**Product**
A four-wheeled, battery-driven robot that patrols outdoor high-voltage substations. It carries a laser scanner on a lifting mast and a pan-tilt head with a zoom camera and a thermal camera.

**Who needs it and why**
- Grid operators who read gauges and look for hot joints on foot, in all weathers.
- They run the robots themselves and repair them in their own workshops.
- Volume: 300 a year.
- Premium product: availability counts for more than purchase price.

**Patrol**
- 36 V supply; 5 hours on a charge.
- At least 1 m/s; slopes up to 15 degrees, held with the power off.
- Turns round in a lane 1.2 m wide.
- Clears objects 75 mm high.
- Within 1,000 x 600 x 1,200 mm (length, width, height) in every posture; at most 110 kg.

**Seeing**
- Cameras aim all round without unwinding, and from 25 degrees below level to 80 above.
- They hold their aim with the power off. The zoom picture stays clear in rain.
- The scanner rises by at least 175 mm and reaches at least 70 m.

**Environment**
- IP54 to IEC 60529, full sun, air up to 40 °C.

**Docks already in the yards**
- They touch the robot from below: two poles 52 mm apart across the robot, contact faces 85 mm above the ground, 20 A.
- Charging by a hand-held plug must also be possible.

**Safety**
- One press stops all motion.
- Touching a person or object at either end stops the robot before anything hard reaches them.
- A stopped robot can be pushed away by hand.

**Service**
- One person changes the battery in the yard and lifts no more than 20 kg.
- Wheels, drives and cameras are changed with hand tools.

## Design

## What the yard asks of the machine

I work loads at the 110 kg limit; the design mass is 90 kg.

- **Slope:** 110 x 9.81 x sin 15° x 0.16 / 4 = 11 N m a wheel.
- **Turning on the spot:** a tyre slips at 0.8 x 270 N x 0.16 m = 35 N m. This sets the peak torque.
- **A hand on the head:** I take 150 N, level with the tilt axis.
- **Energy:** 36 V x 50 Ah = 1,800 Wh, or 360 W over 5 hours.

## Main choices

| Question | Chosen | Alternative and why it loses |
|---|---|---|
| Turning | Skid steer, four driven wheels; the bumpers sweep a 0.95 m circle | Front wheels steered 35° on a 360 mm wheelbase sweep about 2 m, too much for the lane |
| Wheel drive | Upright motor on a right-angle reducer | Two 128 mm motors in line take 256 of the tub's 287 mm inside, which leaves 31 mm for both reducers |
| Scanner lift | Self-locking screw | A belt hoist drops about 5.7 kg without power, unless it has a brake |
| Camera mounting | A pod on each side of the head | Both on one side: about 5.6 kg at 153 mm puts 8.4 N m of overhang on the pan bearings |
| Body | Welded sheet tub | A large casting or moulding needs tooling that 300 a year hardly repays |

## Wheels that scrub

Each wheel has a 200 W servo motor and a 40:1 reducer: 0.64 x 40 x 0.9 = 23 N m. I rate it at 20 N m, with 50 N m peak. The reducer carries 60 N m. At 66 rpm a 320 mm tyre runs 1.1 m/s. The spring-applied brake gives 0.7 x 40 = 28 N m.

The axle runs in two 6205 bearings, 20 mm between centres. Scrub loads them more than weight does: 216 N at the tyre's tread gives 35 N m, or 1.7 kN on each bearing. With the weight, the outer one carries 2.2 kN. The axle's 18 mm tail has 14.5 mm left behind its keyseat; a solid bar of that size sees 84 MPa at 50 N m.

The wheel seats are faced on both sides after welding, because welding moves the side plates.

## Getting the scanner up

The nut turns and the Tr12 x 3 screw rises with the slide, so no screw end needs a bearing at the top. At 25 mm/s the nut turns 500 rpm; a 2:1 belt brings the motor to 1,000 rpm. The moving parts weigh about 56 N and the drive gives 150 N. The screw's 5.2° lead locks only while friction stays above 0.09, near that of greased bronze; its hold under vibration is still to be proved. Stroke is 200 mm. A rubber roof wipes screw and rails, and the slide still closes the column's back above the rear cover at full lift.

## Aiming without holding current

Pan and tilt use the same stepper, 2:1 belt and 60-tooth worm wheel. The worm's 4° lead angle locks the axis.

- **Tilt:** about 5.6 kg of pods, with their centre taken 30 mm off axis, ask 1.6 N m; rated 7.
- **Pan:** about 0.25 kg m² brought to 60°/s in 0.2 s asks 1.3 N m; rated 6.
- **Pan bearings:** the 150 N hand load puts 150 x 116.5 / 19 = 920 N on the upper one, rated 2.9 kN.
- **Worm bearings:** the same push on a pod's outer edge, 215 mm from the pan axis, gives 32 N m, or 860 N along the worm. A small 698 bearing has a static rating of about 0.9 kN and may take a quarter of that lengthwise: **missed**. The worm blocks need angular contact or thrust bearings.

An 18-way slip ring gives endless pan. Tilt needs no slip ring: the camera leads pass a 16 mm bore in its shaft, and pins stop it at −32° and +92°. Magnetic rings read both outputs.

Both windows sit under hoods. A wiper clears the zoom camera's glass; the thermal window has only its hood.

## Materials and processes at 300 a year

| Pieces | Material | Process and what it asks |
|---|---|---|
| Tub, deck, covers, bumpers, pedestal | 5052-H32 sheet | Laser, fold, weld; bend radii 2 to 4 mm |
| Axle and head bearing housings, pod hubs | 6061-T6 | Turned; bearing seats and spigot in one chucking |
| Axles; hubs | 42CrMo4; C45 | Turned, keyed, zinc plated |
| Rims, 1,200 a year | A356 | Gravity die cast; two side cores |
| Neck, head housing and cover | A356 | Sand cast; draft, stock on machined faces |
| Pod tubes, mast column | 6063-T6 | Own extrusions; constant section |
| Drive plate, slide, top plates | 6061-T6 plate | Laser, then holes and threads |
| Worm, nut and guide blocks, belt case, pod ends | 6061-T6 | Milled |
| Spindle, tilt shaft | Stainless 303 | Turned |
| Worms | 42CrMo4 | Thread hardened, journals ground |
| Gaskets | Foam, EPDM | Die cut; rings, spacers or pillars limit the squeeze |
| Wiper arm | Spring steel 301 | Laser, bent |

Bought: motors, reducers, worm wheels, bearings, rails, tyres, battery, drivers, computer, scanner (80 m), cameras (1080p with 30x zoom; 640 x 480 thermal), switches and connectors.

## Stopping, and being pushed

The stop button has two closed contacts. One cuts the drive contactor, the motion relay and the drivers' enable inputs; the other cuts the brakes' supply. Neither needs a program. A switch under the lid opens the brakes for pushing, once the stop button is reset.

A rubber safety edge stands 27 mm proud of the metal at each end. From 0.3 m/s the stop takes about 21 mm: 5 to switch, 3 of delay and 0.3² / (2 x 3.5) = 13 mm of braking. That leaves 6 mm for the crushed rubber; whether it squeezes so flat must be settled from the edge's data.

Either edge must block all four wheels both ways; as drawn it blocks only those that run toward it, and in a turn the others would turn the robot on. After 1 s a timer on the controller board must free the way back, which the robot takes straight; from full speed the wheels stand after 1.1 / 3.5 = 0.31 s. In a turn on the spot the controller must hold the wheels to 0.1 m/s. The corners are 475 mm out now, and 583 mm at most once the changes below fill 1,000 x 600 mm; even then they move at 0.1 x 583 / 202 = 0.29 m/s.

Three things must change here:

- **Full speed:** each end needs a safety-rated scanner near the ground that slows the robot to 0.3 m/s before it touches anything. Its field has to be worked out, and both must sit behind the rubber, adding no more than 50 mm at each end, which uses up the 100 mm of length still free.
- **Above the bumpers:** end covers, head and scanner need safety edges too; how these cover the turning pods has to be worked out.
- **Corners:** in a turn on the spot they swing sideways, and there the metal tips of the bumper plates lie level with the rubber. The edges must reach round them; how far has to be worked out, and they may add no more than 53 mm to each side, which uses up the 600 mm of width.

The model below still lacks these three, the edges' new wiring, timer and turning limit, the thinner contact block and the stronger worm bearings; all must be in it before release.

## Leads and heat

Head, ultrasonic sensors and mast end in keyed plugs on the deck. The scanner's leads hang in a loop behind the mast. In the tub most long leads run in a duct along each side plate.

A filtered fan blows about 25 m³/h over the battery, or 8 W/K; 88 W in the air alone gives 11 K. With sun and drive heat I estimate 13 K, still to be tested.

## Assembly and repair

Weld and machine the tub. Lower the drives in, and push the axle units in from outside. Add the electrical panels, deck, mast, pedestal, battery, head, covers, bumpers and wheels.

The battery leaves through a hatch: four knobs for the lid, ten screws for the hatch. A camera comes out with its pod's front. A drive needs its wheel and axle unit out and the deck off, and a front one the front power panel out as well; mast and head come off first to lighten the deck. The head's four screws lie beneath it and need an angled key.

## Check against the brief

| Target | Verdict |
|---|---|
| Size | Met: 900 long, at most 1,000 with the scanners near the ground; 494 wide, at most 600 with the edges round the corners, about 520 over the turning pods; 971 high at the worst tilt, 1,057 with the mast up |
| 110 kg | Met on paper: 90 kg design mass; a full tally of pieces may reach 99, which leaves 11 for the scanners and edges to come |
| 36 V, 5 h | Voltage met; 360 W average available, run time to be tested |
| 1 m/s | Met: 1.1 |
| 15° slope | Torque and brakes met; estimated static tipping at 26°, to be tested |
| 1.2 m lane | Met: 0.95 m circle, at most 1.03 m with the scanners near the ground, and at most 1.17 m with the edges round the corners as well |
| Clearance, dock | Clearance, 52 mm spacing and 20 A rating met; **contact height missed**: 85 mm on unloaded tyres, so lower under load; how far these settle is to be tested, and the contact block must be thinner by that much; charging socket on the rear wall |
| Aim | Met: endless pan, −30° to +90°; self-locking at rest, creep under shaking to be tested; the mast hides part of the view to the rear |
| Clear zoom picture | Wiper and hood; to be tested |
| Scanner | Met: 200 mm rise, 80 m |
| IP54, 40 °C | To be tested; about 53 °C inside is expected, against the usual 60 °C discharge limit of such batteries; the 45 °C expected on the dock is already their usual charging limit, so a pause or a lower current has to be worked out |
| One-press stop | Met by the wiring |
| Touch stop | Not shown at 0.3 m/s on the face of an edge until the rubber's travel is known; **missed at the corners in a turn on the spot**, where metal lies level with the rubber; **missed at full speed**, where braking alone takes 173 mm, and **missed above the bumpers**, where nothing feels a touch |
| Pushing | To be tested: the brakes open only with the stop button reset, on the battery's reserve or fed through the charging socket |
| Service | Met: 16 kg battery; hand tools throughout |
| Cost | Not costed |

The scanner looks over the rear end; ultrasonic sensors watch the front. Nothing looks low or down. The robot therefore keeps to surveyed lanes, and slows to 0.3 m/s within a metre of anything it sees and wherever people work. The descending lift can press a finger with an estimated 126 N, 70 from its drive and 56 of weight, before it stalls and goes back up. ISO/TS 15066 allows 140 N there; the force is to be measured, and the motor's current limit for going down must be lowered if it is higher. Large panels need their cut edges brushed by hand.

design.py (build123d, millimetres) builds the pieces and their assembly, and ends with product, the parts list, where each made piece names the folder of its shop programs. Its other words: bodies: what moves as one, the first standing still; joins: how the copies of a body hold; joints: a tree, each at 0 in the pose drawn; flexible: thin and springy; stops: copies that meet at the end of a range; couples: gears, screws, belts and cables; rolls: how it runs on the floor; cables: drawn only; order: each copy with the way it comes from, and how far; show: about six seconds of the product at work; along: threaded on before the wire is fixed; yearly: how many are made in a year; spec: the ratings, loads, sizes and flows of such a product; drives: what moves each axis; tools: tool points with their payload; unit: two parts of one bought reducer or screw. Part 1 of 6:

FILE: design.py
"""Four-wheeled substation inspection robot: skid-steered base, laser scanner on a lifting mast, pan-tilt head with zoom and thermal cameras."""

import functools
from math import acos, asin, atan2, cos, degrees, hypot, pi, radians, sin, sqrt, tan

from build123d import *


# Stock sheet, and the inner radius that each is bent to
T05, T15, T2, T27, T3, T5, T6, T8 = 0.46, 1.52, 1.9, 2.66, 3.04, 4.76, 6.35, 7.94
BEND_RADIUS, WELD_GAP = {T05: 2, T2: 2, T27: 3, T3: 4}, 0.2

# Metric screws: pitch, clearance hole, and the hole for a clinch nut
PITCH = {3: 0.5, 4: 0.7, 5: 0.8, 6: 1, 8: 1.25}
CLEAR = {3: 3.4, 4: 4.5, 5: 5.5, 6: 6.6, 8: 9}
CLINCH_HOLE = {4: 5.4, 5: 6.4, 6: 8.7}
THREAD_DEPTH = {3: 7, 4: 9, 8: 18}  # of blind holes
SUNK_HEAD = 2.24  # ISO 10642, in diameters
SLIP = 0.03  # play of a spigot or hub, taken off the shaft
TIGHT = 0.02  # a bearing's seat in aluminium is so much smaller than its ring: N7
SNUG = 0.006  # the grip on a miniature bearing's rings: k5 and K6
CORD, GROOVE = 1.5, (2, 1.15)  # O-rings, and the width and depth of their grooves
DOWEL, DOWEL_FIT, DOWEL_STOCK = (4, 12), 0.02, 0.2  # ISO 2338; its holes are reamed so much under or over size, and drilled so much under
WASHER, CLIP_PILLAR = (4.3, 9, 0.8), (8, 4)  # ISO 7089 M4; a P-clip's pillar and its stud
CLIP_BAND, CLIP_WIDTH, CLIP_LEGS, CLIP_REACH = 1.2, 10, 2.6, 8  # nylon P-clips: both legs together, and from the cable's skin to the screw

# Parallel keys DIN 6885: width, height and length; their depths in shaft and hub
TAIL_KEY, HUB_KEY, HEAD_KEY = (6, 6, 25), (8, 7, 16), (6, 6, 14)
KEY_DEPTHS = {6: (3.5, 2.8), 8: (4, 3.3)}


def pairs(xs, ys):
    return [(x, y) for x in xs for y in ys]


def corners(x, y):
    return pairs((-x, x), (-y, y))


def circle_of(diameter, count, start=0):
    return [(diameter / 2 * cos(radians(start + 360 * k / count)), diameter / 2 * sin(radians(start + 360 * k / count))) for k in range(count)]


PAN_ANGLE, TILT_ANGLE = -117, 35
REAR_WHEEL_ANGLE, FRONT_WHEEL_ANGLE = 60, 49

# Wheels; lengths along an axle count from the outer face of its seat in the side plate
TYRE_D, TYRE_WIDTH, TREAD_BLOCKS, TREAD_DEPTH = 320, 75, 48, 3.5
AXLE_Z, WHEELBASE, WHEEL_MID = TYRE_D / 2, 360, 26
AXLE_XS = (WHEEL_MID - WHEELBASE / 2, WHEEL_MID + WHEELBASE / 2)
RIM_D, RIM_BORE_D = 236, 198
BEAD_D, WELL_D = 224, 208  # with one side in the well, a bead passes over the flange
RIM_MOUTH_D, RIM_STEP = 214, (29, 32)  # the barrel's inside steps out under the inner bead seat, so that its wall stays even
BEAD_GRIP = 4.6  # the rubber under a bead's wire is so much smaller than its seat
RIM_BACK, RIM_FACE, RIM_LIP, RIM_SEAT, SPOKE_BACK = 16, 89, 4, 64, 70
SPOKES, WHEEL_PCD, WHEEL_PILOT, BOLT_WELL_D, BOLT_SEAT = 5, 84, 40, 17, 75  # wheel mount: pilot 40, five M8 on 84
DIMPLE_PCD, VALVE_HOLE, VALVE_AT = 76, 8.3, 45
CAP_D, CAP_SEAT_D, CAP_SEAT, CAP_TOP = 56, 48, 84, 88
CAP_FOOT, CAP_FLOOR = 79, 85.5
HUB_D, HUB_BOSS_D, HUB_BACK, HUB_FLANGE, HUB_FACE = 104, 56, 52, 55, 72
HUB_WASHER = (8.4, 32, 5)  # it spans the axle's end and clamps the hub to the collar
AXLE_D, AXLE_COLLAR_D, AXLE_TAIL_D, AXLE_TAIL = 25, 35, 18, -42
REDUCER_END, AXLE_FLOAT = -2, 1  # only its own bearings locate an axle: its shoulder stays so far off the reducer's hollow output
TAIL_KEY_AT, HUB_KEY_AT, AXLE_THREAD, AXLE_END = -25, 62, (REDUCER_END + AXLE_FLOAT, 8), HUB_FACE - 0.5  # M25 x 1.5
AXLE_BEARING, AXLE_BEARINGS_AT, AXLE_COLLAR = (25, 52, 15), (7, 27), 42  # 6205
AXLE_SEAL, AXLE_SEAL_AT = (35, 52, 7), 43
HOUSING_D, HOUSING_FLANGE_D, HOUSING_FLANGE, HOUSING_END = 63, 88, 10, 50.5
REDUCER_PILOT, HOUSING_SCREWS, HOUSING_O_RING = 60, circle_of(76, 4, 45), 62
SEAT_FACES, SEAT_SKIM, PILOT_LENGTH = 96, 0.5, 2.5  # both faces of a wheel's seat are skimmed in the welded tub
MOTOR_AT, MOTOR_RISE, MOTOR_SCREWS, WHEEL_RATIO = -96, 66, circle_of(70, 4, 45), 40  # 60 mm servo flange

# Tub
TUB_X, TUB_Y, TUB_SIDE_X, TUB_END_Y = 335, 150, 275, 115
FLOOR_Z, DECK_Z = 100, 381
SEAT_Y, SEAT_T, SIDE_TAB = TUB_Y - SEAT_SKIM, T6 - 2 * SEAT_SKIM, 40  # under each wheel's seat a tab stands in a notch of the floor
GASKET, GASKET_GAP, SPACER_D = 3, 2, 8  # foam, squeezed down to the spacers round the screws
FRAME_TOP = DECK_Z - T5 - GASKET_GAP
WALL_Z0, WALL_Z1 = FLOOR_Z + T5, FRAME_TOP - T6
FRAME_WIDTH, RAIL_SCREW_Y = 32, 127
RAIL_SCREWS, DECK_END_SCREWS = pairs((-250, -150, -50, 50, 150, 250), (-RAIL_SCREW_Y, RAIL_SCREW_Y)), corners(318, 88)
DECK_SCREWS = RAIL_SCREWS + DECK_END_SCREWS
HATCH, HATCH_OPENING, BLIND_NUT_HOLE = (216, 232), (188, 204), 6.35  # the battery lifts out here
HATCH_SCREWS = pairs((-101, 0, 101), (-109, 109)) + corners(101, 45)  # clear of the lift's motor above
DECK_SOCKETS = {"Head": ((191, 0), 32), "Sensor": ((234, 0), 20), "Mast": ((-228, 0), 32)}  # place and thread
EDGE_SOCKET, SOCKET_PLAY, RELEASE_AT = 16, 0.3, (-137, 0)
FAN, FAN_FLANGE, FAN_BORE, FAN_SCREWS = (92, 25), 4, 88.2, corners(41.25, 41.25)  # 92 mm fan under the hatch
OUTLET_THREAD, OUTLETS = 50, corners(188, 82)  # its air leaves the deck under the end covers
FUSE, FUSE_HOLES, FUSE_AT, FUSE_OPENING = (44, 128, 40), pairs((0,), (-58, 58)), (141, 0), (24, 90)  # on the deck, beside the hatch
BULKHEAD_X, BULKHEAD_TOPS, BULKHEAD_WINDOW, BULKHEAD_WINDOW_Z = 138, (290, 250), (180, 160), 220  # about the wheels' middle; the front one's shoulders and the rear one's top
BATTERY, BATTERY_PAD, BATTERY_PADS = (184, 200, 240), (150, 30, 50), pairs((0,), (-80, 80))  # low enough to leave under the pods in any pose; the hatch squeezes its pads by over a quarter, and they lead the fan's air to both ends
CRADLE_PLAY, CRADLE_RIM, CRADLE_FLARE = 1.5, 15, (8.5, 11)
DUCT, DUCT_AT, DUCT_WALL = (260, 60, 25), (-50, 334), 1.2  # along each side plate
SIDE_CLIP_AT, DUCT_CLIPS = (200, 312), pairs((-110, 20, 100), (-8,))  # cable ties beyond the ducts, and on the right one for the battery's leads
PANEL_X, PANEL_WIDTH, PANEL_HEIGHT, PANEL_FOOT = 229, 204, 240, 30  # about the wheels' middle
PANEL_SCREWS = [(21, y) for y in (-90, 0, 90)]
DRIVER, DRIVER_HOLES, DRIVERS_AT = (76, 118, 34), pairs((0,), (-54, 54)), [(-58, 85), (58, 85)]
CONVERTER, CONVERTER_HOLES, UPPER_UNIT_AT = (160, 70, 32), pairs((-74, 74), (0,)), (0, 190)  # on the rear panel
CONTACTOR, CONTACTOR_HOLES = (80, 50, 44), pairs((-34, 34), (0,))  # in the same place on the front panel

# The control panel before the front bulkhead; its units as seen from the battery's bay: to the right, and above the ground
CONTROL_X, CONTROL_Y, CONTROL_TOP, CONTROL_FOOT_SCREWS = 154, 116, 344, pairs((136,), (-90, 0, 90))
LUG_X, LUG_Y, LUG_SCREWS = 190, 90, pairs((180,), (-103, 103))  # two lugs at its top lie on two of the bulkhead
COMPUTER, COMPUTER_HOLES, COMPUTER_AT = (176, 108, 48), corners(82, 40), (-24, 186)
ROUTER, ROUTER_HOLES, ROUTER_AT = (104, 72, 28), pairs((-46, 46), (0,)), (61, 284)
IMU, IMU_HOLES, IMU_AT = (36, 52, 18), pairs((0,), (-21, 21)), (90, 158)
CONTROLLER, CONTROLLER_HOLES, CONTROLLER_AT, BOARD, BOARD_RISE = (120, 90), corners(55, 40), (-54, 288), 1.6, 6

# On the rear wall and under the floor
SWITCH_Z, ISOLATOR_HOLE, PANEL_HOLE = 308, 40.3, 22.3
SOCKET, SOCKET_AT, SOCKET_HOLES, CABLE_HOLE = (70, 82, 31), (40, 271), corners(24, 30), 26
CONTACTS_X, CONTACT_HOLES = -280, pairs((0,), (-30, 30))

# Bumpers; their plates slope down from the line BUMPER_X before and behind the wheels' middle
BUMPER_X, BUMPER_Z, BUMPER_SLOPE, BUMPER_PAD = 361, 183, 6, 3
EDGE_D, EDGE_RADIUS, EDGE_NOSE, EDGE_DROP, EDGE_ANGLE, CARRIER_RADIUS = 26, 650, 78, 16, 22, 634
PAD_RADIUS = 646  # the plate ends flush with the carrier; only its rubber pad lies over the edge's neck
EDGE_CAP, EDGE_SCREW_ANGLE = (27, 11), 21  # an edge's end caps, and the screw behind each
EDGE_LEAD_ANGLE = 4
BUMPER_FLANGE_Y, BUMPER_FLANGE_Z, BUMPER_SCREWS = 105, 101, pairs((-72, -42, 42, 72), (138,))
BUMPER_CABLE_Z, LEAD_HOLE, GUSSET, GUSSET_Y, WALL_RIB = 152, 10, (100, 80), 57, (36, 70)  # gussets and ribs lead a step on a bumper to the floor

# Blue covers
HEM_Z, COVER_RISE, COVER_RUN = 374, 83, 77
COVER_X0, COVER_X, COVER_Y, COVER_SIDE_X, COVER_END_Y = 119, 353, 181, 292, 120
COVER_TOP_CORNER = 17
VENT, VENT_YS, VENT_UP = (38, 20), (-64, 0, 64), 51
PIN_HOLE, PIN_HOLES = 3.4, pairs((-66, -33, 0, 33, 66), (100,)) + pairs((-32, 32), (60,))  # across and up the end
CORNER_PIN_HOLES, SIDE_PIN_HOLES = pairs((-9, 9), (35,)), [(182, 63), (212, 76), (242, 63)]  # over a corner's vent; along and up a side
SCREW_UP, END_SCREW_YS = 21, (-58, 58)
HANDLE_X, HANDLE_CENTRES = 198, 96
HANDLE_XS = (HANDLE_X - HANDLE_CENTRES / 2, HANDLE_X + HANDLE_CENTRES / 2)
LID_X, LID_Z, LID_PROUD, KNOB_X = 113, 421, 7, 74
RAIL_X, RAIL_FOOT, RAIL_FLANGE = 262, (119, 138), (7, 52)
END_BRACKET_Y, END_BRACKET_SCREW_YS = 75, (-45, 45)
PLATE_Z, PROFILE, BEARER_X, BEARER_Y = 465, 30, (120, 256), 85
BEARER_Z = PLATE_Z - T8 - PROFILE
POSTS = pairs((138, 238), (-BEARER_Y, BEARER_Y))

# Pedestal, about the pan axis
PAN_X, PEDESTAL_BACK, PEDESTAL_FRONT, PEDESTAL_Y, PEDESTAL_HEIGHT = 191, -78, 92, 70, 146
WING_Z, WING_Y, WING_KINK_Y, WING_TIP_X = (57, 109), 139, 88, 74
PORT_Y, PORT_HOLE = 65, 18
PEDESTAL_REAR, PEDESTAL_LIP = PEDESTAL_BACK + T2, 24  # the lips that its cover lies on
PEDESTAL_COVER_SCREWS, WING_SCREW_Y = pairs((-54, 54), (22, 126)), 126
PEDESTAL_SCREWS, PEDESTAL_DOWELS, PEDESTAL_CABLE_HOLE = corners(30, 30), pairs((-50, 50), (0,)), 46  # the head's plug passes
NECK, NECK_FLANGE, NECK_HEIGHT, NECK_FLANGE_T, NECK_SCREWS = 96, 126, 51, 6, circle_of(110, 4)  # head base: four M6 on 110
NECK_CEILING, SPINDLE_SEAT, SPINDLE_FLANGE_D, SPINDLE_SCREWS = 37, 45, 56, circle_of(44, 4, 45)
NECK_DOWELS, NECK_DOWEL_DEPTH, SPINDLE_DOWEL, NECK_WASHER = [(50, 32), (-50, -32)], 5, (22, 0), (6.4, 12, 1.6)
NECK_BORE, NECK_SPOT_FACES, NECK_CAST = 20, (60, 13), (NECK_FLANGE_T + 1.5, NECK_CEILING - 2)  # the flange and the ceiling before they are spot-faced
NECK_Z = PLATE_Z + PEDESTAL_HEIGHT

# Head, about the point where pan and tilt axes meet: x forward, y to the left
TILT_Z, HEAD_Y, HEAD_BOTTOM, HEAD_FRONT, HEAD_CHIN, HEAD_SEAM = 797, 85, -128, 80, -106, -68
BARREL_AT, BARREL_R, DRAFT = (22, -6), 79, 1.2
HEAD_SIDE = 8.5  # the housing's side walls
SEAL_SHEET, SEAL_GAP, SHIM_RING_D = 1.2, 1, 6  # the pods' gaskets, and the rings round the screws that they are squeezed down to
PAN_SEAT, TILT_SEAT, SPIGOT_D, FLANGE_D, FLANGE_T, FLANGE_PCD = -124, 80.5, 80, 104, 4, 92
FLANGE_SCREWS = circle_of(FLANGE_PCD, 4, 45)
SPIGOT_GROOVE_AT, SEAT_LEAD_IN, SPIGOT_O_RING, SHIM = 2, 0.6, 77, 0.5
PAN_HOUSING, PAN_BEARINGS_AT, TILT_HOUSING = 30, (4, 23), 12
SHAFT_D, SHAFT_BORE, THIN_BEARING, TILT_SEAL = 30, 16, (30, 42, 7), (30, 47, 7)
ENCODER_RING, READER_GAP = (30, 46, 6), 0.2  # the reader is set to a gauge in the bearing, and reads across 0.35 at most
READER_FACE = ENCODER_RING[1] / 2 + READER_GAP
READER_HOLES = pairs((READER_FACE + 8,), (-9, 9))
MODULE, TEETH, WORM_D, WORM_LENGTH, WORM_ROOT_GAP = 1.25, 60, 18, 24, 0.9
LEAD_ANGLE = degrees(asin(MODULE / WORM_D))
WORM_LEAD, WHEEL_D = pi * MODULE / cos(radians(LEAD_ANGLE)), MODULE * TEETH / cos(radians(LEAD_ANGLE))
WORM_DISTANCE = (WHEEL_D + WORM_D) / 2
WHEEL_HUB, WHEEL_FACE, BACKLASH, HOB_OVERSIZE = 4, 12, 0.06, 4
BLOCK_SHIM = T05  # picked from 0.3 to 0.61 to set the mesh, and changed for a thicker one to take up wear
MESH_AT = ENCODER_RING[2] + WHEEL_HUB + WHEEL_FACE / 2  # from a bearing housing's inner face
WORM_BEARING, WORM_SPAN, WORM_END, BLOCK, BLOCK_SCREW_YS = (8, 19, 6), 27, 56, (13, 28, 10), (-9, 9)  # 698
STEPPER_AT, STEPPER_RISE, STEPPER_HOLES, STEPPER_FOOT_SCREWS, PULLEY_AT = 33, 28, corners(15.5, 15.5), pairs((17,), (-12, 12)), 39  # NEMA 17
BELT_PITCH, HEAD_BELT, HEAD_PULLEYS, HEAD_BELT_CENTRES = 2, 158, (40, 20), 48.58
STEPPER_OFFSET = sqrt(HEAD_BELT_CENTRES**2 - (WORM_DISTANCE + HEAD_SEAM + STEPPER_RISE) ** 2)
DRIVE_PLATE_Y, DRIVE_PLATE_Z, DRIVE_PLATE_SCREWS = 80, (-102, 64), pairs((-74.5, 74.5), (-94, 57))
DRIVE_PLATE_DOWELS, HEAD_BOSS, DOWEL_DEPTH, DOWEL_SLOT = pairs((-74.5, 74.5), (-70,)), 18, 8, 1
HEAD_COVER_SCREWS, HEAD_COVER_WALL, HEAD_COVER_POST = pairs((-60, 60), (-84, 46)), 4, 25
COVER_PAD, COVER_SPOT_FACE = (16, 1.5), 10  # cast pads, spot-faced for the pillars in the rim's set-up
HEAD_BACK = HEAD_SEAM - T5 - HEAD_COVER_POST - HEAD_COVER_WALL
HEAD_BOARD, HEAD_BOARD_HOLES, HEAD_BOARD_AT, HEAD_WINDOW, HEAD_WINDOW_AT = (120, 90), corners(55, 40), (0, -33), (34, 33), (-37, 40.5)
SPINDLE_TOP, SPINDLE_THREAD, SLIP_RING_Z, SLIP_RING_HOLE = 77, 9, -58, 8.5
SHAFT_END, SHAFT_COLLAR_D, SHAFT_WINDOW, SHAFT_WINDOW_AT = 107, 36, 14, -30
BUSH_SEAT, BUSH_SEAT_D, CAMERA_BUNDLE = 15, 19, 8  # the spot face for a rubber bush in that window, and the four leads that pass it
TILT_RANGE = (-32, 92)  # between its stops; it works from -30 to 90
STOP_D, STOP_R, STOP_PIN, STOP_DEPTH, STOP_ARM, STOP_ARM_FOOT, STOP_ARM_AT = 6, 30, 20, 9, 24, 9, -62  # a pin across the tilt shaft meets two in the right bearing housing

# Pods, about their middle: x forward
POD_Y, POD_R, POD_CROWN, POD_CHINE, POD_KEEL, POD_WALL, POD_PAD = 153, 62, 3, -28, (36, -64), 3.2, 6.4
POD_TUBE, POD_FRONT, POD_BACK, HOOD_TIP, HOOD_WALL, SHIELD_EDGE = 116, 132, -135, 161, 3, 23
POD_SCREWS = [(-40, 38), (40, 38), (-42, -42), (42, -42)]
POD_HUB_D, POD_HUB_BOSS, POD_HUB_LENGTH, POD_HUB_SET, POD_HUB_KEY = 76, 44, 17, 12, 6
POD_HUB_SCREWS = [(-31, -3), (31, -3), (-23, -21), (23, -21)]
WINDOW_D, WINDOW_T, APERTURE_D, THERMAL_WINDOW_D, BEZEL_T, BEZEL_SEAT = 77, 4, 68, 44, 5, 1.5
SLED_Z, SLED_Y, SLED_LENGTH, SLED_RIM, SLED_FOOT, SLED_TAB_Y, SLED_TAB_Z = -34, 28, 102, 12, 24, 45, (13, 29)
SLED_SCREWS, CAMERA_SCREWS = pairs((-16, 16), (-51,)) + pairs((-38, 38), (sum(SLED_TAB_Z) / 2,)), pairs((30, 70), (-16, 16))
WIPER_AT, WIPER_LENGTH, WIPER_PARK, WIPER_SWEEP, WIPER_RISE, SERVO_SCREWS = (-46, -22), 70, 75, 70, 6.5, [(-46, -31), (-46, 7)]
WIPER_BLADE, WIPER_KNEE, WIPER_BEND, WIPER_PRELOAD = 44, 9, 4, 3  # the arm is a leaf spring, bent so many degrees further than it sits: 1 N on the blade

# Mast, about the lead screw's axis
MAST_X, MAST_FRONT, MAST_BACK, MAST_Y, MAST_WALL, MAST_CHAMFER, MAST_HEIGHT = -173, 25, -33, 56, 4, 8, 385
MAST_LIP, MAST_LIP_TOP, MAST_PORTS = -57, 204, [(15, -46), (15, 46), (-26, -49), (-26, 49)]
MAST_STOCK, MAST_PAD_X, MAST_PAD_Y, PAD_CUTTER = 1, (-9, 5.5), 30, (32, 18)  # three pads inside the extrusion are milled to size for the blocks
MAST_SCREW_X, MAST_SCREW_ZS, MAST_FRONT_SCREW_Z = -2, (25, 195, 363), 352
SHROUD_BACK, SHROUD_TOP, SHROUD_SCREWS, LAMP_Z = -81, 210, pairs((-49,), (25, 139)), 142
AERIAL_BOX_X, AERIAL_BOX_Z, AERIAL_BOX_Y, AERIAL_AT, AERIAL_BOX_SCREWS = (-52, -12), (65, 130), 102, (-29, 82), pairs((3,), (78, 118))
LIFT_STROKE, LEAD_SCREW_D, LEAD, LEAD_SCREW_FOOT = 200, 12, 3, -15
SLIDE_BACK, SLIDE_Y, SLIDE_Z = -34, 42, (6, 386)  # long enough to shut the column's back at full lift
GUIDE_Y, GUIDE_Z, GUIDE_HOLE_ZS, GUIDE_HEIGHT = 27, (100, 380), range(120, 361, 40), 16  # miniature rail 15
CARRIAGE_Z, CARRIAGE_LENGTH, CARRIAGE_HOLES = 340, 58.8, corners(12.5, 12.5)
BAR_X = (SLIDE_BACK + T8 + GUIDE_HEIGHT, 6)
MAST_ROOF, ROOF_LIP, BLOCK_LEAD_IN = 2, 0.15, 0.8  # a rubber sheet on the guide block, and how far it presses on what slides through it
GUIDE_BLOCK_Z, NUT_BLOCK_Z, NUT_BEARING = (320, 370), (180, 204), (20, 32, 7)  # 6804
BUFFERS, HOME_SWITCH_AT, HOME_SWITCH_HOLES = [(13, -16), (13, 16)], (-2, -32), pairs((0,), (-9, 9))
TOP_STOPS = pairs((-15, 15), (CARRIAGE_Z - CARRIAGE_LENGTH / 2 - LIFT_STROKE - 4,))
CAP_SCREWS, CAP_THREAD = pairs((SLIDE_BACK + T8 / 2,), (-30, 30)), 11
LIFT_BELT, LIFT_PULLEYS, LIFT_MOTOR_X, LIFT_PULLEY_Z, LIFT_MOTOR_SCREWS = 200, (60, 30), 54.16, 207, circle_of(28, 4, 45)
CASE_GASKET = 1.5  # foam behind the belt case and under its lid, squeezed down to the spacers round the screws
CASE_BACK, CASE_END, CASE_Y, CASE_Z = MAST_FRONT + SEAL_GAP, 82, 32, (201, 226)
CASE_FLOOR, CASE_WALL, CASE_ROOM, CASE_PILOT, BELT_TAKE_UP = 4, 4, 39, 17.1, 3
CASE_WINDOW, CASE_WINDOW_Z, CASE_WINDOW_DEPTH = (36, 15), 215.5, 6  # for the belt, and for the key of the pulley's screw
GUTTER, DRAIN_D, DRAINS = (10, 1.5), 3, pairs((34,), (-15.5, 15.5))  # across the case's floor; it drips beside the motor
CASE_SCREWS, CASE_LID_SCREWS = pairs((-26, 26), (209, 220)), pairs((46, 74), (-25, 25))
SCANNER_X, SCANNER_Y, SCANNER_Z, SCANNER_HOOD_Z, SCANNER_WINDOW_Z = (-166, -41.5), 73, (214, 382), (281, 374), (299, 347)
SCANNER_SCREWS, SCANNER_BRACKET_SCREWS, CHEEK_X, CHEEK_GAP = pairs((-50,), (232, 260, 345, 371)), pairs((-11, 11), (240, 300, 360)), -57, (272, 332)
SCANNER_SEAM, SCANNER_DISPLAY, HOOD_SCREWS = -59, (56, 14), pairs((-78,), (292, 362))
MAST_CABLE_AT, MAST_AERIAL_WAY, MAST_MOTOR_WAY = (-55, 0), (-15, 88), (22, 55)  # cable ways
COLUMN_CLIP_AT, SLIDE_CLIPS, LOOP_Z, RISER_AT = (-38, 160), pairs((-25,), (60, 180)), (15, 200), (-69, -26)  # the screws of the scanner harness's clips, and its way under the shroud
NOTCH_X, NOTCH_Y, NOTCH_WIDTH, TRIM_NOSE, TRIM_GRIP, TRIM_LIP = -61, -30, 38, 1.5, 3, 1  # harness and clips rise through a lined notch in the shroud's roof
MAST_FOOT_WAYS, FOOT_HOLE, HOME_LEAD_AT = pairs((-4,), (-33, 33)), 14, (14, -32)
EDGE_LEAD, SCANNER_HARNESS = 3, 10

# The leads that end in the deck's plugs: where in the plug, and how thick
LEADS = {
    "Head": {"supply": (0, 3.5, 6), "zoom": (-3, -2.5, 5), "thermal": (3, -2.5, 5)},
    "Sensor": {k: (x, y, 2.5) for k, (x, y) in enumerate(((2, 2), (-2, 2), (2, -2), (-2, -2)))},
    "Mast": {"lift": (6, 5, 4), "home": (6, -5, 2.5), "lamp red": (-6, 5, 1.6), "lamp black": (-6, 8, 1.6), "left aerial": (0, 9, 2.5), "right aerial": (0, -9, 2.5), "scanner": (-6, -3, SCANNER_HARNESS)},
}

UP = (Align.CENTER, Align.CENTER, Align.MIN)
DOWN = (Align.CENTER, Align.CENTER, Align.MAX)
CUT = Mode.SUBTRACT
PRESSED, SLIPPED = DOWEL[0] - DOWEL_FIT, DOWEL[0] + DOWEL_FIT


# ---------------------------------------------------------------- Sketches and features that many pieces use


def at(origin, z=(0, 0, 1), x=None):
    return Location(Plane(origin, x_dir=x, z_dir=z))


def spots(place, points):
    return [place * Pos(*point) for point in points]


def outline(*points, plane=Plane.XY):
    """A polygon; a third number at a corner is a chamfer, or a radius if it is negative."""
    with BuildSketch() as sketch:
        with BuildLine():
            Polyline(*[p[:2] for p in points], close=True)
        make_face()
        for x, y, size in (p for p in points if len(p) == 3):
            corner = sketch.vertices().sort_by_distance((x, y, 0))[0]
            chamfer(corner, size) if size > 0 else fillet(corner, -size)
    face = sketch.sketch.face()
    return plane * (face if face.normal_at().Z > 0 else -face)


def both_sides(*points):
    """Corners on the +y side, followed by their mirror images."""
    return [*points, *[(p[0], -p[1], *p[2:]) for p in reversed(points)]]


def half_section(*points):
    """Radius and height of a turned piece's corners."""
    return outline(*points, plane=Plane.XZ)


def holes(places, diameter, depth=None):
    """Plain holes down from each place; a tapped through hole is drawn at the thread's diameter."""
    with Locations(*places):
        Cylinder(diameter / 2, depth or 1000, align=DOWN if depth else Align.CENTER, mode=CUT)


def tapped(places, d, depth=None):
    """Blind tapped holes, drilled three pitches deeper than the thread."""
    depth = depth or THREAD_DEPTH[d]
    holes(places, d, depth)
    holes(places, round(d - PITCH[d], 1), depth + 3 * PITCH[d])


def countersunk(places, d, depth):
    """Clearance holes for ISO 10642 heads."""
    holes(places, CLEAR[d], depth)
    with Locations(*places):
        Cone(d / 2, SUNK_HEAD * d / 2, (SUNK_HEAD - 1) * d / 2, align=DOWN, mode=CUT)


def reamed(places, d, depth=None):
    """Holes for dowels; a blind one is drilled a millimetre deeper than it is reamed."""
    holes(places, d, depth)
    if depth:
        holes(places, round(d) - DOWEL_STOCK, depth + 1)


def keyseat(radius, middle, key):
    """A keyseat toward +y in a shaft along z."""
    width, height, length = key
    with BuildSketch(Plane((0, radius - KEY_DEPTHS[width][0], middle), x_dir=(0, 0, 1), z_dir=(0, 1, 0))) as seat:
        SlotOverall(length, width)
    extrude(seat.sketch, amount=height, mode=CUT)


def keyway(radius, key):
    """A broached keyway toward +y through a bore along z."""
    Box(key[0], radius + KEY_DEPTHS[key[0]][1], 400, align=(Align.CENTER, Align.MIN, Align.CENTER), mode=CUT)


def folded(t, outside, *panels):
    """Sheet metal from its flat panels, given by their corners on one skin, which looks toward `outside` on the first panel. Panels that share an edge are joined by a bend."""
    panels, radius = [[Vector(p) for p in panel] for panel in panels], BEND_RADIUS[t]

    def sides(panel):
        return list(zip(panel, panel[1:] + panel[:1]))

    def normal(panel):
        return sum((a.cross(b) for a, b in sides(panel)), Vector()).normalized()

    def shared(one, other):
        for i, (a, b) in enumerate(sides(one)):
            way = (b - a).normalized()
            for j, ends in enumerate(sides(other)):
                along = [(p - a).dot(way) for p in ends]
                if all((p - a).cross(way).length < 1e-4 for p in ends) and min(max(along), (b - a).length) - max(min(along), 0) > 1:
                    return i, j, along[1] > along[0]

    if normal(panels[0]).dot(Vector(outside)) < 0:
        panels[0].reverse()
    bends, setback = [], {}
    for k in range(1, len(panels)):
        parent = next(n for n in range(k) if shared(panels[n], panels[k]))
        if shared(panels[parent], panels[k])[2]:
            panels[k].reverse()
        i, j, _ = shared(panels[parent], panels[k])
        a, b = sides(panels[parent])[i]
        angle = normal(panels[parent]).get_angle(normal(panels[k]))
        convex = normal(panels[parent]).cross(normal(panels[k])).dot(b - a) > 0
        setback[parent, i] = setback[k, j] = (radius + t * convex) * tan(radians(angle / 2))
        bends.append((parent, i, k, j, angle, convex))
    flats = []
    for k, panel in enumerate(panels):
        inward = [normal(panel).cross(b - a).normalized() for a, b in sides(panel)]
        flat = []
        for i, corner in enumerate(panel):
            before, after, lean = setback.get((k, (i - 1) % len(panel)), 0), setback.get((k, i), 0), inward[i - 1].dot(inward[i])
            flat.append(corner + (inward[i - 1] * (before - after * lean) + inward[i] * (after - before * lean)) / (1 - lean**2) if before or after else corner)
        flats.append(flat)
    solids = [Solid.extrude(Face(Wire.make_polygon(flat)), normal(panel) * -t) for flat, panel in zip(flats, panels)]
    for parent, i, k, j, angle, convex in bends:
        (a, b), n = sides(flats[parent])[i], normal(panels[parent])
        way = (b - a).normalized()
        along = [(p - a).dot(way) for p in sides(flats[k])[j]]
        start, end = a + way * max(min(along), 0), a + way * min(max(along), (b - a).length)
        hinge = Axis(a - n * (radius + t), way) if convex else Axis(a + n * radius, -way)
        solids.append(Solid.revolve(Face(Wire.make_polygon([start, end, end - n * t, start - n * t])), angle, hinge))
    return solids[0].fuse(*solids[1:]).clean() if bends else solids[0]


def walls(path, z0, z1):
    """Upright panels along a path in plan."""
    return [[(*a, z0), (*b, z0), (*b, z1), (*a, z1)] for a, b in zip(path, path[1:])]


def strips(path, x0, x1):
    """Panels along x through a path of (y, z)."""
    return [[(x0, *a), (x0, *b), (x1, *b), (x1, *a)] for a, b in zip(path, path[1:])]


def top(z):
    return Pos(0, 0, z)


def underside(z):
    """A face that looks down; points on it keep their x and turn their y round."""
    return at((0, 0, z), (0, 0, -1), (1, 0, 0))


def front(x):
    """A face that looks toward +x; points on it are (y, z)."""
    return at((x, 0, 0), (1, 0, 0), (0, 1, 0))


def behind(place, thickness):
    """The other side of a panel."""
    return place * underside(-thickness)


def on_back(x, points):
    """Places (y, z) on a face that looks toward -x."""
    return [at((x, y, z), (-1, 0, 0), (0, 1, 0)) for y, z in points]


def on_sides(y, points):
    """Places (x, z) on the two faces that look away from the middle plane."""
    return [at((x, side * y, z), (0, side, 0), (1, 0, 0)) for side in (1, -1) for x, z in points]


# ---------------------------------------------------------------- Tub and what it holds

ENDS = [Rot(0, 0, 0), Rot(0, 0, 180)]
PANELS = [Pos(WHEEL_MID, 0, WALL_Z0) * end * Pos(PANEL_X, 0, 0) for end in ENDS]
FACET = Vector(TUB_X - TUB_SIDE_X, TUB_END_Y - TUB_Y).normalized()


def tub_plan(inset=0.0):
    side_x, end_y = TUB_SIDE_X - inset * (1 - FACET.X) / -FACET.Y, TUB_END_Y - inset * (1 + FACET.Y) / FACET.X
    x, y = TUB_X - inset, TUB_Y - inset
    return outline(*both_sides((x, end_y, -7), (side_x, y, -7), (-side_x, y, -7), (-x, end_y, -7)))


def on_facet(side):
    """The middle of an end wall's corner facet, at the switches' height."""
    return at(((TUB_X + TUB_SIDE_X) / 2, side * (TUB_Y + TUB_END_Y) / 2, SWITCH_Z), (-FACET.Y, side * FACET.X, 0), (0, 0, 1))


def make_floor():
    with BuildPart() as floor:
        extrude(tub_plan(), amount=T5)
        with Locations(*pairs(AXLE_XS, (-TUB_Y, TUB_Y))):
            Box(SIDE_TAB + 2 * WELD_GAP, 2 * T6, T5, align=UP, mode=CUT)
        holes([panel * Pos(*p) for panel in PANELS for p in PANEL_SCREWS] + spots(top(0), CONTROL_FOOT_SCREWS), CLEAR[4])
        holes(spots(Pos(CONTACTS_X, 0), CONTACT_HOLES), CLEAR[5])
        holes([Pos(CONTACTS_X, 0)], CABLE_HOLE)
    return floor.part


def side_plate_blank():
    with BuildPart() as plate:
        with BuildSketch():
            with Locations((0, (WALL_Z0 + WALL_Z1) / 2)):
                Rectangle(2 * TUB_SIDE_X, WALL_Z1 - WALL_Z0)
            with Locations(*pairs(AXLE_XS, (WALL_Z0,))):
                Rectangle(SIDE_TAB, 2 * T5)
        extrude(amount=T6)
        for x in AXLE_XS:
            holes([Pos(x, AXLE_Z)], REDUCER_PILOT)
            holes(spots(Pos(x, AXLE_Z), HOUSING_SCREWS), CLEAR[6])
    return plate.part


def make_side_plate():
    with BuildPart() as plate:
        add(side_plate_blank())
        holes([Pos(x, AXLE_Z, z) for x in AXLE_XS for z in (SEAT_SKIM, T6)], SEAT_FACES, SEAT_SKIM)
    return plate.part


def make_wall_rib():
    """Its corner lies between an end wall and the floor."""
    length, high = WALL_RIB
    with BuildPart() as rib:
        extrude(outline((0, 0, 6), (length, 0), (length, 6, -2), (6, high, -2), (0, high)), amount=T3)
    return rib.part


def end_wall():
    start = Vector(TUB_SIDE_X, TUB_Y) + FACET * (T3 * -FACET.Y / FACET.X + 0.05)
    with BuildPart() as wall:
        add(folded(T3, (0, 1, 0), *walls(both_sides((start.X, start.Y), (TUB_X, TUB_END_Y)), WALL_Z0, WALL_Z1)))
        holes(spots(front(TUB_X), BUMPER_SCREWS), CLINCH_HOLE[6], T3)
        holes(spots(front(TUB_X), [(0, BUMPER_CABLE_Z)]), EDGE_SOCKET + SOCKET_PLAY, T3)
    return wall.part


def make_front_wall():
    return end_wall()


def make_rear_wall():
    with BuildPart() as wall:
        add(end_wall())
        holes([on_facet(1)], ISOLATOR_HOLE, T3)
        holes([on_facet(-1)], PANEL_HOLE, T3)
        holes([front(TUB_X) * Pos(*SOCKET_AT)], CABLE_HOLE, T3)
        holes(spots(front(TUB_X) * Pos(*SOCKET_AT), SOCKET_HOLES), CLEAR[4], T3)
    return wall.part


BAY = at((CONTROL_X, 0, 0), (-1, 0, 0), (0, -1, 0))  # the control panel's face toward the battery
BAY_UNITS = {"Computer": (COMPUTER_AT, COMPUTER_HOLES), "Router": (ROUTER_AT, ROUTER_HOLES)}
CONTROL_NUTS = [behind(place, T3) for middle, pattern in BAY_UNITS.values() for place in spots(BAY * Pos(*middle), pattern)] + spots(top(WALL_Z0 + T3), CONTROL_FOOT_SCREWS)
CONTROL_THREADS = spots(BAY * Pos(*IMU_AT), IMU_HOLES) + spots(BAY * Pos(*CONTROLLER_AT), CONTROLLER_HOLES)
BULKHEAD_FACE = WHEEL_MID + BULKHEAD_X - T3


def lugs(x, z):
    return [[(x, side * LUG_Y, z), (LUG_X, side * LUG_Y, z), (LUG_X, side * CONTROL_Y, z), (x, side * CONTROL_Y, z)] for side in (1, -1)]


def make_control_panel():
    foot = [(*p, WALL_Z0 + T3) for p in both_sides((CONTROL_X, CONTROL_Y), (CONTROL_X + T3 - PANEL_FOOT, CONTROL_Y))]
    with BuildPart() as panel:
        add(folded(T3, (-1, 0, 0), *walls([(CONTROL_X, -CONTROL_Y), (CONTROL_X, CONTROL_Y)], WALL_Z0 + T3, CONTROL_TOP), foot, *lugs(CONTROL_X, CONTROL_TOP)))
        holes(CONTROL_NUTS, CLINCH_HOLE[4], T3)
        holes(CONTROL_THREADS, 3, T3)
        holes(spots(top(CONTROL_TOP), LUG_SCREWS), CLEAR[4], T3)
    return panel.part


def make_front_bulkhead():
    high, y = CONTROL_TOP - T3, TUB_Y - T6
    half = [(y, WALL_Z0), (y, BULKHEAD_TOPS[0]), (CONTROL_Y, BULKHEAD_TOPS[0]), (CONTROL_Y, high)]
    face = [(BULKHEAD_FACE, y, z) for y, z in half] + [(BULKHEAD_FACE, -y, z) for y, z in reversed(half)]
    with BuildPart() as plate:
        add(folded(T3, (-1, 0, 0), face, *lugs(BULKHEAD_FACE, high)))
        with BuildSketch(front(BULKHEAD_FACE) * Pos(0, BULKHEAD_WINDOW_Z)):
            RectangleRounded(*BULKHEAD_WINDOW, 25)
        extrude(amount=T3, mode=CUT)
        holes(spots(top(high), LUG_SCREWS), CLINCH_HOLE[4], T3)
    return plate.part


def make_rear_bulkhead():
    with BuildPart() as plate:
        with BuildSketch():
            with Locations((0, (WALL_Z0 + BULKHEAD_TOPS[1]) / 2)):
                Rectangle(2 * (TUB_Y - T6), BULKHEAD_TOPS[1] - WALL_Z0)
        extrude(amount=T3)
    return plate.part


def make_battery_cradle():
    """Its flared rims lead the battery in, and are so low that the computer comes out over them."""
    x, y = (side / 2 + CRADLE_PLAY + T2 for side in BATTERY[:2])
    out, up = CRADLE_FLARE

    def rim(way, reach, half):
        way, along = Vector(way), Vector(way[1], way[0]) * (half - 12)
        foot, knee, lip = way * reach, way * reach + Vector(0, 0, CRADLE_RIM), way * (reach + out) + Vector(0, 0, CRADLE_RIM + up)
        return [[low - along, low + along, high + along, high - along] for low, high in ((foot, knee), (knee, lip))]

    with BuildPart() as cradle:
        add(folded(T2, (0, 0, -1), [(*p, 0) for p in both_sides((x, y), (-x, y))], *[panel for side in (-1, 1) for panel in rim((side, 0), x, y) + rim((0, side), y, x)]))
        with BuildSketch():
            RectangleRounded(150, 150, 15)
        extrude(amount=T2, mode=CUT)
    return cradle.part


def make_top_frame():
    with BuildPart() as frame:
        extrude(tub_plan(), amount=T6)
        extrude(tub_plan(FRAME_WIDTH), amount=T6, mode=CUT)
        holes(DECK_SCREWS, 5)
    return frame.part


def make_deck_gasket():
    with BuildPart() as gasket:
        extrude(tub_plan(1), amount=GASKET)
        extrude(tub_plan(FRAME_WIDTH - 1), amount=GASKET, mode=CUT)
        holes(DECK_SCREWS, SPACER_D)
    return gasket.part


END_BRACKET_SCREWS = pairs([side * (RAIL_SCREW_Y + COVER_X - COVER_Y) for side in (1, -1)], END_BRACKET_SCREW_YS)
ALL_POSTS = [(side * x, side * y) for side in (1, -1) for x, y in POSTS]
FUSE_SCREWS = [(FUSE_AT[0] + x, FUSE_AT[1] + y) for x, y in FUSE_HOLES]


def make_deck():
    with BuildPart() as deck:
        extrude(tub_plan(), amount=T5)
        with BuildSketch():
            RectangleRounded(*HATCH_OPENING, 5)
            with Locations(FUSE_AT):
                RectangleRounded(*FUSE_OPENING, 6)
        extrude(amount=T5, mode=CUT)
        holes(DECK_SCREWS, CLEAR[5])
        holes(ALL_POSTS, CLEAR[6])
        for place, thread in DECK_SOCKETS.values():
            holes([place], thread + SOCKET_PLAY)
        holes([RELEASE_AT], PANEL_HOLE)
        holes(OUTLETS, OUTLET_THREAD + SOCKET_PLAY)
        holes(HATCH_SCREWS, BLIND_NUT_HOLE)
        holes(END_BRACKET_SCREWS + FUSE_SCREWS, 4)
    return deck.part


def make_hatch():
    with BuildPart() as hatch:
        with BuildSketch():
            RectangleRounded(*HATCH, 8)
        extrude(amount=T3)
        holes(HATCH_SCREWS + FAN_SCREWS, CLEAR[4])
        holes([(0, 0)], FAN_BORE)
    return hatch.part


def make_hatch_gasket():
    with BuildPart() as gasket:
        with BuildSketch():
            RectangleRounded(*HATCH, 8)
            RectangleRounded(*HATCH_OPENING, 5, mode=CUT)
        extrude(amount=GASKET)
        holes(HATCH_SCREWS, SPACER_D)
    return gasket.part


def panel_nuts(upper_holes):
    units = [*[(middle, DRIVER_HOLES) for middle in DRIVERS_AT], (UPPER_UNIT_AT, upper_holes)]
    return spots(top(T3), PANEL_SCREWS) + on_back(0, [(y + dy, z + dz) for (y, z), pattern in units for dy, dz in pattern])


def make_power_panel():
    y = PANEL_WIDTH / 2
    with BuildPart() as panel:
        add(folded(T3, (-1, 0, 0), *walls([(0, -y), (0, y)], 0, PANEL_HEIGHT), [(*p, 0) for p in both_sides((0, y), (PANEL_FOOT, y))]))
        holes(panel_nuts(CONTACTOR_HOLES + CONVERTER_HOLES), CLINCH_HOLE[4], T3)
    return panel.part


# ---------------------------------------------------------------- Bumpers

EDGE_CENTRE = EDGE_NOSE - EDGE_RADIUS
FRONT_REACH = BUMPER_X + WHEEL_MID - TUB_X  # the front bumper stands this far off its wall
BUMPERS = [Pos(WHEEL_MID, 0, BUMPER_Z) * end * Pos(BUMPER_X, 0, 0) * Rot(0, BUMPER_SLOPE, 0) for end in ENDS]


def bumper_plan(reach, trim=0):
    root = -reach / cos(radians(BUMPER_SLOPE)) + trim
    back = [(root, BUMPER_FLANGE_Y), (2, 185), (4, 222)] if reach else [(root, 222)]
    return both_sides(*back, (16, 240), (EDGE_NOSE + 10, 240))


def bumper_nose(radius):
    """What lies beyond the curved front edge."""
    with BuildSketch(Plane.XY.offset(-T3)) as beyond:
        with Locations((EDGE_CENTRE, 0)):
            Circle(EDGE_RADIUS + 100)
            Circle(radius, mode=CUT)
    return beyond.sketch


def bumper_plate(reach):
    wall = Rot(0, -BUMPER_SLOPE, 0) * Pos(-reach, 0, -BUMPER_Z)
    flange = walls([(0, -BUMPER_FLANGE_Y), (0, BUMPER_FLANGE_Y)], BUMPER_FLANGE_Z, BUMPER_Z + reach * tan(radians(BUMPER_SLOPE)))[0]
    with BuildPart() as plate:
        add(folded(T3, (0, 0, 1), [(*p, 0) for p in bumper_plan(reach)], [(wall * Pos(*p)).position for p in flange]))
        extrude(bumper_nose(CARRIER_RADIUS), amount=T3, mode=CUT)
        tips = plate.edges().filter_by(Axis.Z).sort_by(Axis.Y)
        fillet([tips[0], tips[-1]], 2)
        holes(spots(wall * front(T3), BUMPER_SCREWS), CLEAR[6], T3)
        holes(spots(wall * front(T3), [(0, BUMPER_CABLE_Z)]), EDGE_SOCKET + 8, T3)
    return plate.part


def bumper_pad(reach):
    with BuildPart() as pad:
        extrude(outline(*bumper_plan(reach, 5)), amount=BUMPER_PAD)
        extrude(bumper_nose(PAD_RADIUS), amount=T3 + BUMPER_PAD, mode=CUT)
    return pad.part


def make_front_bumper_plate():
    return bumper_plate(FRONT_REACH)


def make_rear_bumper_plate():
    return bumper_plate(0)


def make_bumper_gusset():
    """Its corner lies between the front bumper's plate and its flange."""
    (length, drop), lean = GUSSET, GUSSET[1] * tan(radians(BUMPER_SLOPE))
    with BuildPart() as gusset:
        extrude(outline((0, 0, 7), (lean, -drop), (lean + 6, -drop, -2), (length, -6, -2), (length, 0)), amount=T3)
    return gusset.part


def make_front_bumper_pad():
    return bumper_pad(FRONT_REACH)


def make_rear_bumper_pad():
    return bumper_pad(0)


CARRIER_ANGLE, CARRIER_HEIGHT, EDGE_LEAD_HOLE, EDGE_INSERT = EDGE_ANGLE - 0.5, 24, 8, 7


def on_carrier(angle):
    """A place on the carrier's back, level with the edge's middle."""
    return Rot(0, 0, angle) * on_back(CARRIER_RADIUS - T3, [(0, -EDGE_DROP)])[0]


EDGE_SCREWS = [on_carrier(side * EDGE_SCREW_ANGLE) for side in (1, -1)]
EDGE_INSERTS = [screw * top(-T3) for screw in EDGE_SCREWS]


def make_edge_carrier():
    with BuildPart() as carrier:
        section = outline((CARRIER_RADIUS - T3, 0), (CARRIER_RADIUS, 0), (CARRIER_RADIUS, -CARRIER_HEIGHT), (CARRIER_RADIUS - T3, -CARRIER_HEIGHT), plane=Plane.XZ.rotated((0, 0, -CARRIER_ANGLE)))
        revolve(section, Axis.Z, 2 * CARRIER_ANGLE)
        holes([top(T3) * on_carrier(EDGE_LEAD_ANGLE)], EDGE_LEAD_HOLE)
        holes([top(T3) * screw for screw in EDGE_SCREWS], CLEAR[4])
    return carrier.part

# ---------------------------------------------------------------- Axles and wheels


def make_axle_housing(grooved=True):
    bore, body, pilot = (AXLE_BEARING[1] - TIGHT) / 2, HOUSING_D / 2, (REDUCER_PILOT - SLIP) / 2
    inner, outer = AXLE_BEARINGS_AT[0] + AXLE_BEARING[2], AXLE_BEARINGS_AT[1]
    with BuildPart() as housing:
        revolve(half_section((bore, -PILOT_LENGTH, 0.5), (pilot, -PILOT_LENGTH, 0.5), (pilot, 0), (HOUSING_FLANGE_D / 2, 0, 0.5), (HOUSING_FLANGE_D / 2, HOUSING_FLANGE, 0.5), (body, HOUSING_FLANGE, -1), (body, HOUSING_END, 1),
                             (bore, HOUSING_END, 1), (bore, outer), (bore - 3, outer), (bore - 3, inner), (bore, inner)), Axis.Z)
        if grooved:
            with BuildSketch():
                Circle((HOUSING_O_RING + CORD + GROOVE[0]) / 2)
                Circle((HOUSING_O_RING + CORD - GROOVE[0]) / 2, mode=CUT)
            extrude(amount=GROOVE[1], mode=CUT)
        holes(spots(top(HOUSING_FLANGE), HOUSING_SCREWS), CLEAR[6], HOUSING_FLANGE)
    return housing.part


def make_axle():
    r, tail, collar, shoulder = AXLE_D / 2, (AXLE_TAIL_D - SLIP) / 2, AXLE_COLLAR_D / 2, AXLE_THREAD[0]
    with BuildPart() as axle:
        revolve(half_section((0, AXLE_TAIL), (tail, AXLE_TAIL, 1), (tail, shoulder, -0.8), (r, shoulder, 1), (r, AXLE_COLLAR), (collar, AXLE_COLLAR, 1), (collar, HUB_BACK, 0.5), (r - SLIP / 2, HUB_BACK), (r - SLIP / 2, AXLE_END, 1), (0, AXLE_END)), Axis.Z)
        keyseat(tail, TAIL_KEY_AT, TAIL_KEY)
        keyseat(r, HUB_KEY_AT, HUB_KEY)
        tapped([top(AXLE_END)], 8)
    return axle.part


def make_hub():
    r, pilot = AXLE_D / 2, (WHEEL_PILOT - 2 * SLIP) / 2
    with BuildPart() as hub:
        revolve(half_section((r, HUB_BACK, 1), (HUB_BOSS_D / 2, HUB_BACK, 0.5), (HUB_BOSS_D / 2, HUB_FLANGE, -1), (HUB_D / 2, HUB_FLANGE, 1), (HUB_D / 2, RIM_SEAT, 1), (pilot, RIM_SEAT), (pilot, HUB_FACE, 1), (r, HUB_FACE, 0.5)), Axis.Z)
        keyway(r, HUB_KEY)
        holes(circle_of(WHEEL_PCD, SPOKES), 8)
    return hub.part


def spoke_openings(grow, z):
    """The slot in the spoke along +x and the window beside it, larger by `grow` all round."""
    edge, plane = RIM_BORE_D / 2 - 1 + grow, Plane.XY.offset(z)
    with BuildSketch() as slot:
        add(outline(*both_sides((55 - grow, 6.5 + grow), (edge + 20, 10 + grow))))
        Circle(edge, mode=Mode.INTERSECT)
        fillet(slot.vertices(), 3 + grow)
    with BuildSketch() as window:
        apex, spread = 52 - grow / sin(radians(30)), tan(radians(30))
        add(outline((apex, 0), (apex + 80, 80 * spread), (apex + 80, -80 * spread)))
        Circle(edge, mode=Mode.INTERSECT)
        fillet(window.vertices(), 4 + grow)
    return [plane * slot.sketch.face(), plane * Rot(0, 0, 180 / SPOKES) * window.sketch.face()]


def spoke_cutters():
    """All ten openings, which widen toward the face."""
    cutters = [Solid.make_loft([back.outer_wire(), face.outer_wire()], ruled=True) for back, face in zip(spoke_openings(0, SPOKE_BACK - 1), spoke_openings(5, RIM_FACE + 5))]
    return [cutter.rotate(Axis.Z, 360 * k / SPOKES) for cutter in cutters for k in range(SPOKES)]


RIM_INSIDE = [(HUB_D / 2, RIM_SEAT), (HUB_D / 2 + 4, SPOKE_BACK, -4), (RIM_BORE_D / 2, SPOKE_BACK),
              (RIM_BORE_D / 2 + 1.4, RIM_STEP[1], -3), (RIM_MOUTH_D / 2 - 0.5, RIM_STEP[0], -3), (RIM_MOUTH_D / 2, RIM_BACK)]  # as cast
SPOKE_FACE, DIMPLE = RIM_FACE - 3, (4.2, 3)
RIM_WELL = [(RIM_D / 2, RIM_BACK + RIM_LIP), (BEAD_D / 2, RIM_BACK + RIM_LIP), (BEAD_D / 2, 32), (WELL_D / 2, 36), (WELL_D / 2, 69), (BEAD_D / 2, 73), (BEAD_D / 2, RIM_FACE - RIM_LIP), (RIM_D / 2, RIM_FACE - RIM_LIP)]


def make_rim():
    lip = RIM_D / 2
    with BuildPart() as rim:
        revolve(half_section((WHEEL_PILOT / 2, RIM_SEAT, 1), *RIM_INSIDE, (lip, RIM_BACK, 1), *RIM_WELL, (lip, RIM_FACE, 1), (lip - 6, RIM_FACE), (lip - 12, SPOKE_FACE),
                             (CAP_D / 2 + 3, SPOKE_FACE), (CAP_D / 2 + 1, CAP_SEAT), (CAP_SEAT_D / 2, CAP_SEAT, 0.5), (CAP_SEAT_D / 2, HUB_FACE), (WHEEL_PILOT / 2, HUB_FACE)), Axis.Z)
        add(spoke_cutters(), mode=CUT)
        holes(circle_of(WHEEL_PCD, SPOKES), CLEAR[8])
        holes(spots(top(SPOKE_FACE), circle_of(WHEEL_PCD, SPOKES)), BOLT_WELL_D, SPOKE_FACE - BOLT_SEAT)
        holes(spots(top(SPOKE_FACE), circle_of(DIMPLE_PCD, SPOKES, 180 / SPOKES)), *DIMPLE)
        holes([VALVE], VALVE_HOLE, 10)
    return rim.part


VALVE = at((-WELL_D / 2, 0, VALVE_AT), (-1, 0, 0), (0, 0, 1))


def make_hub_cap():
    spigot = (CAP_SEAT_D + 0.09) / 2  # a press fit in the rim
    with BuildPart() as cap:
        revolve(half_section((0, CAP_FLOOR), (spigot - 2.5, CAP_FLOOR), (spigot - 2.5, CAP_FOOT), (spigot, CAP_FOOT, 0.5), (spigot, CAP_SEAT), (CAP_D / 2, CAP_SEAT), (CAP_D / 2, CAP_TOP - 0.8, 1.5), (19, CAP_TOP - 0.8), (17, CAP_TOP), (0, CAP_TOP)), Axis.Z)
    return cap.part


# ---------------------------------------------------------------- Covers and the stands under them

SLOPE = Vector(-COVER_RUN, COVER_RISE).normalized()


def on_slope(up, out=0.0):
    """(y, z) of a point `up` the covers' side from the hem and `out` of it."""
    return COVER_Y + SLOPE.X * up + SLOPE.Y * out, HEM_Z + SLOPE.Y * up - SLOPE.X * out


def side_slope(x, up, out=0.0, side=1):
    y, z = on_slope(up, out)
    return at((x, side * y, z), (0, side * SLOPE.Y, -SLOPE.X), (-side, 0, 0))


def end_slope(y, up, out=0.0):
    return Pos(COVER_X - COVER_Y, 0, 0) * Rot(0, 0, -90) * side_slope(-y, up, out)


COVER_TOP = [(COVER_X0, COVER_Y - COVER_RUN), (COVER_X - COVER_RUN - COVER_TOP_CORNER, COVER_Y - COVER_RUN), (COVER_X - COVER_RUN, COVER_Y - COVER_RUN - COVER_TOP_CORNER)]
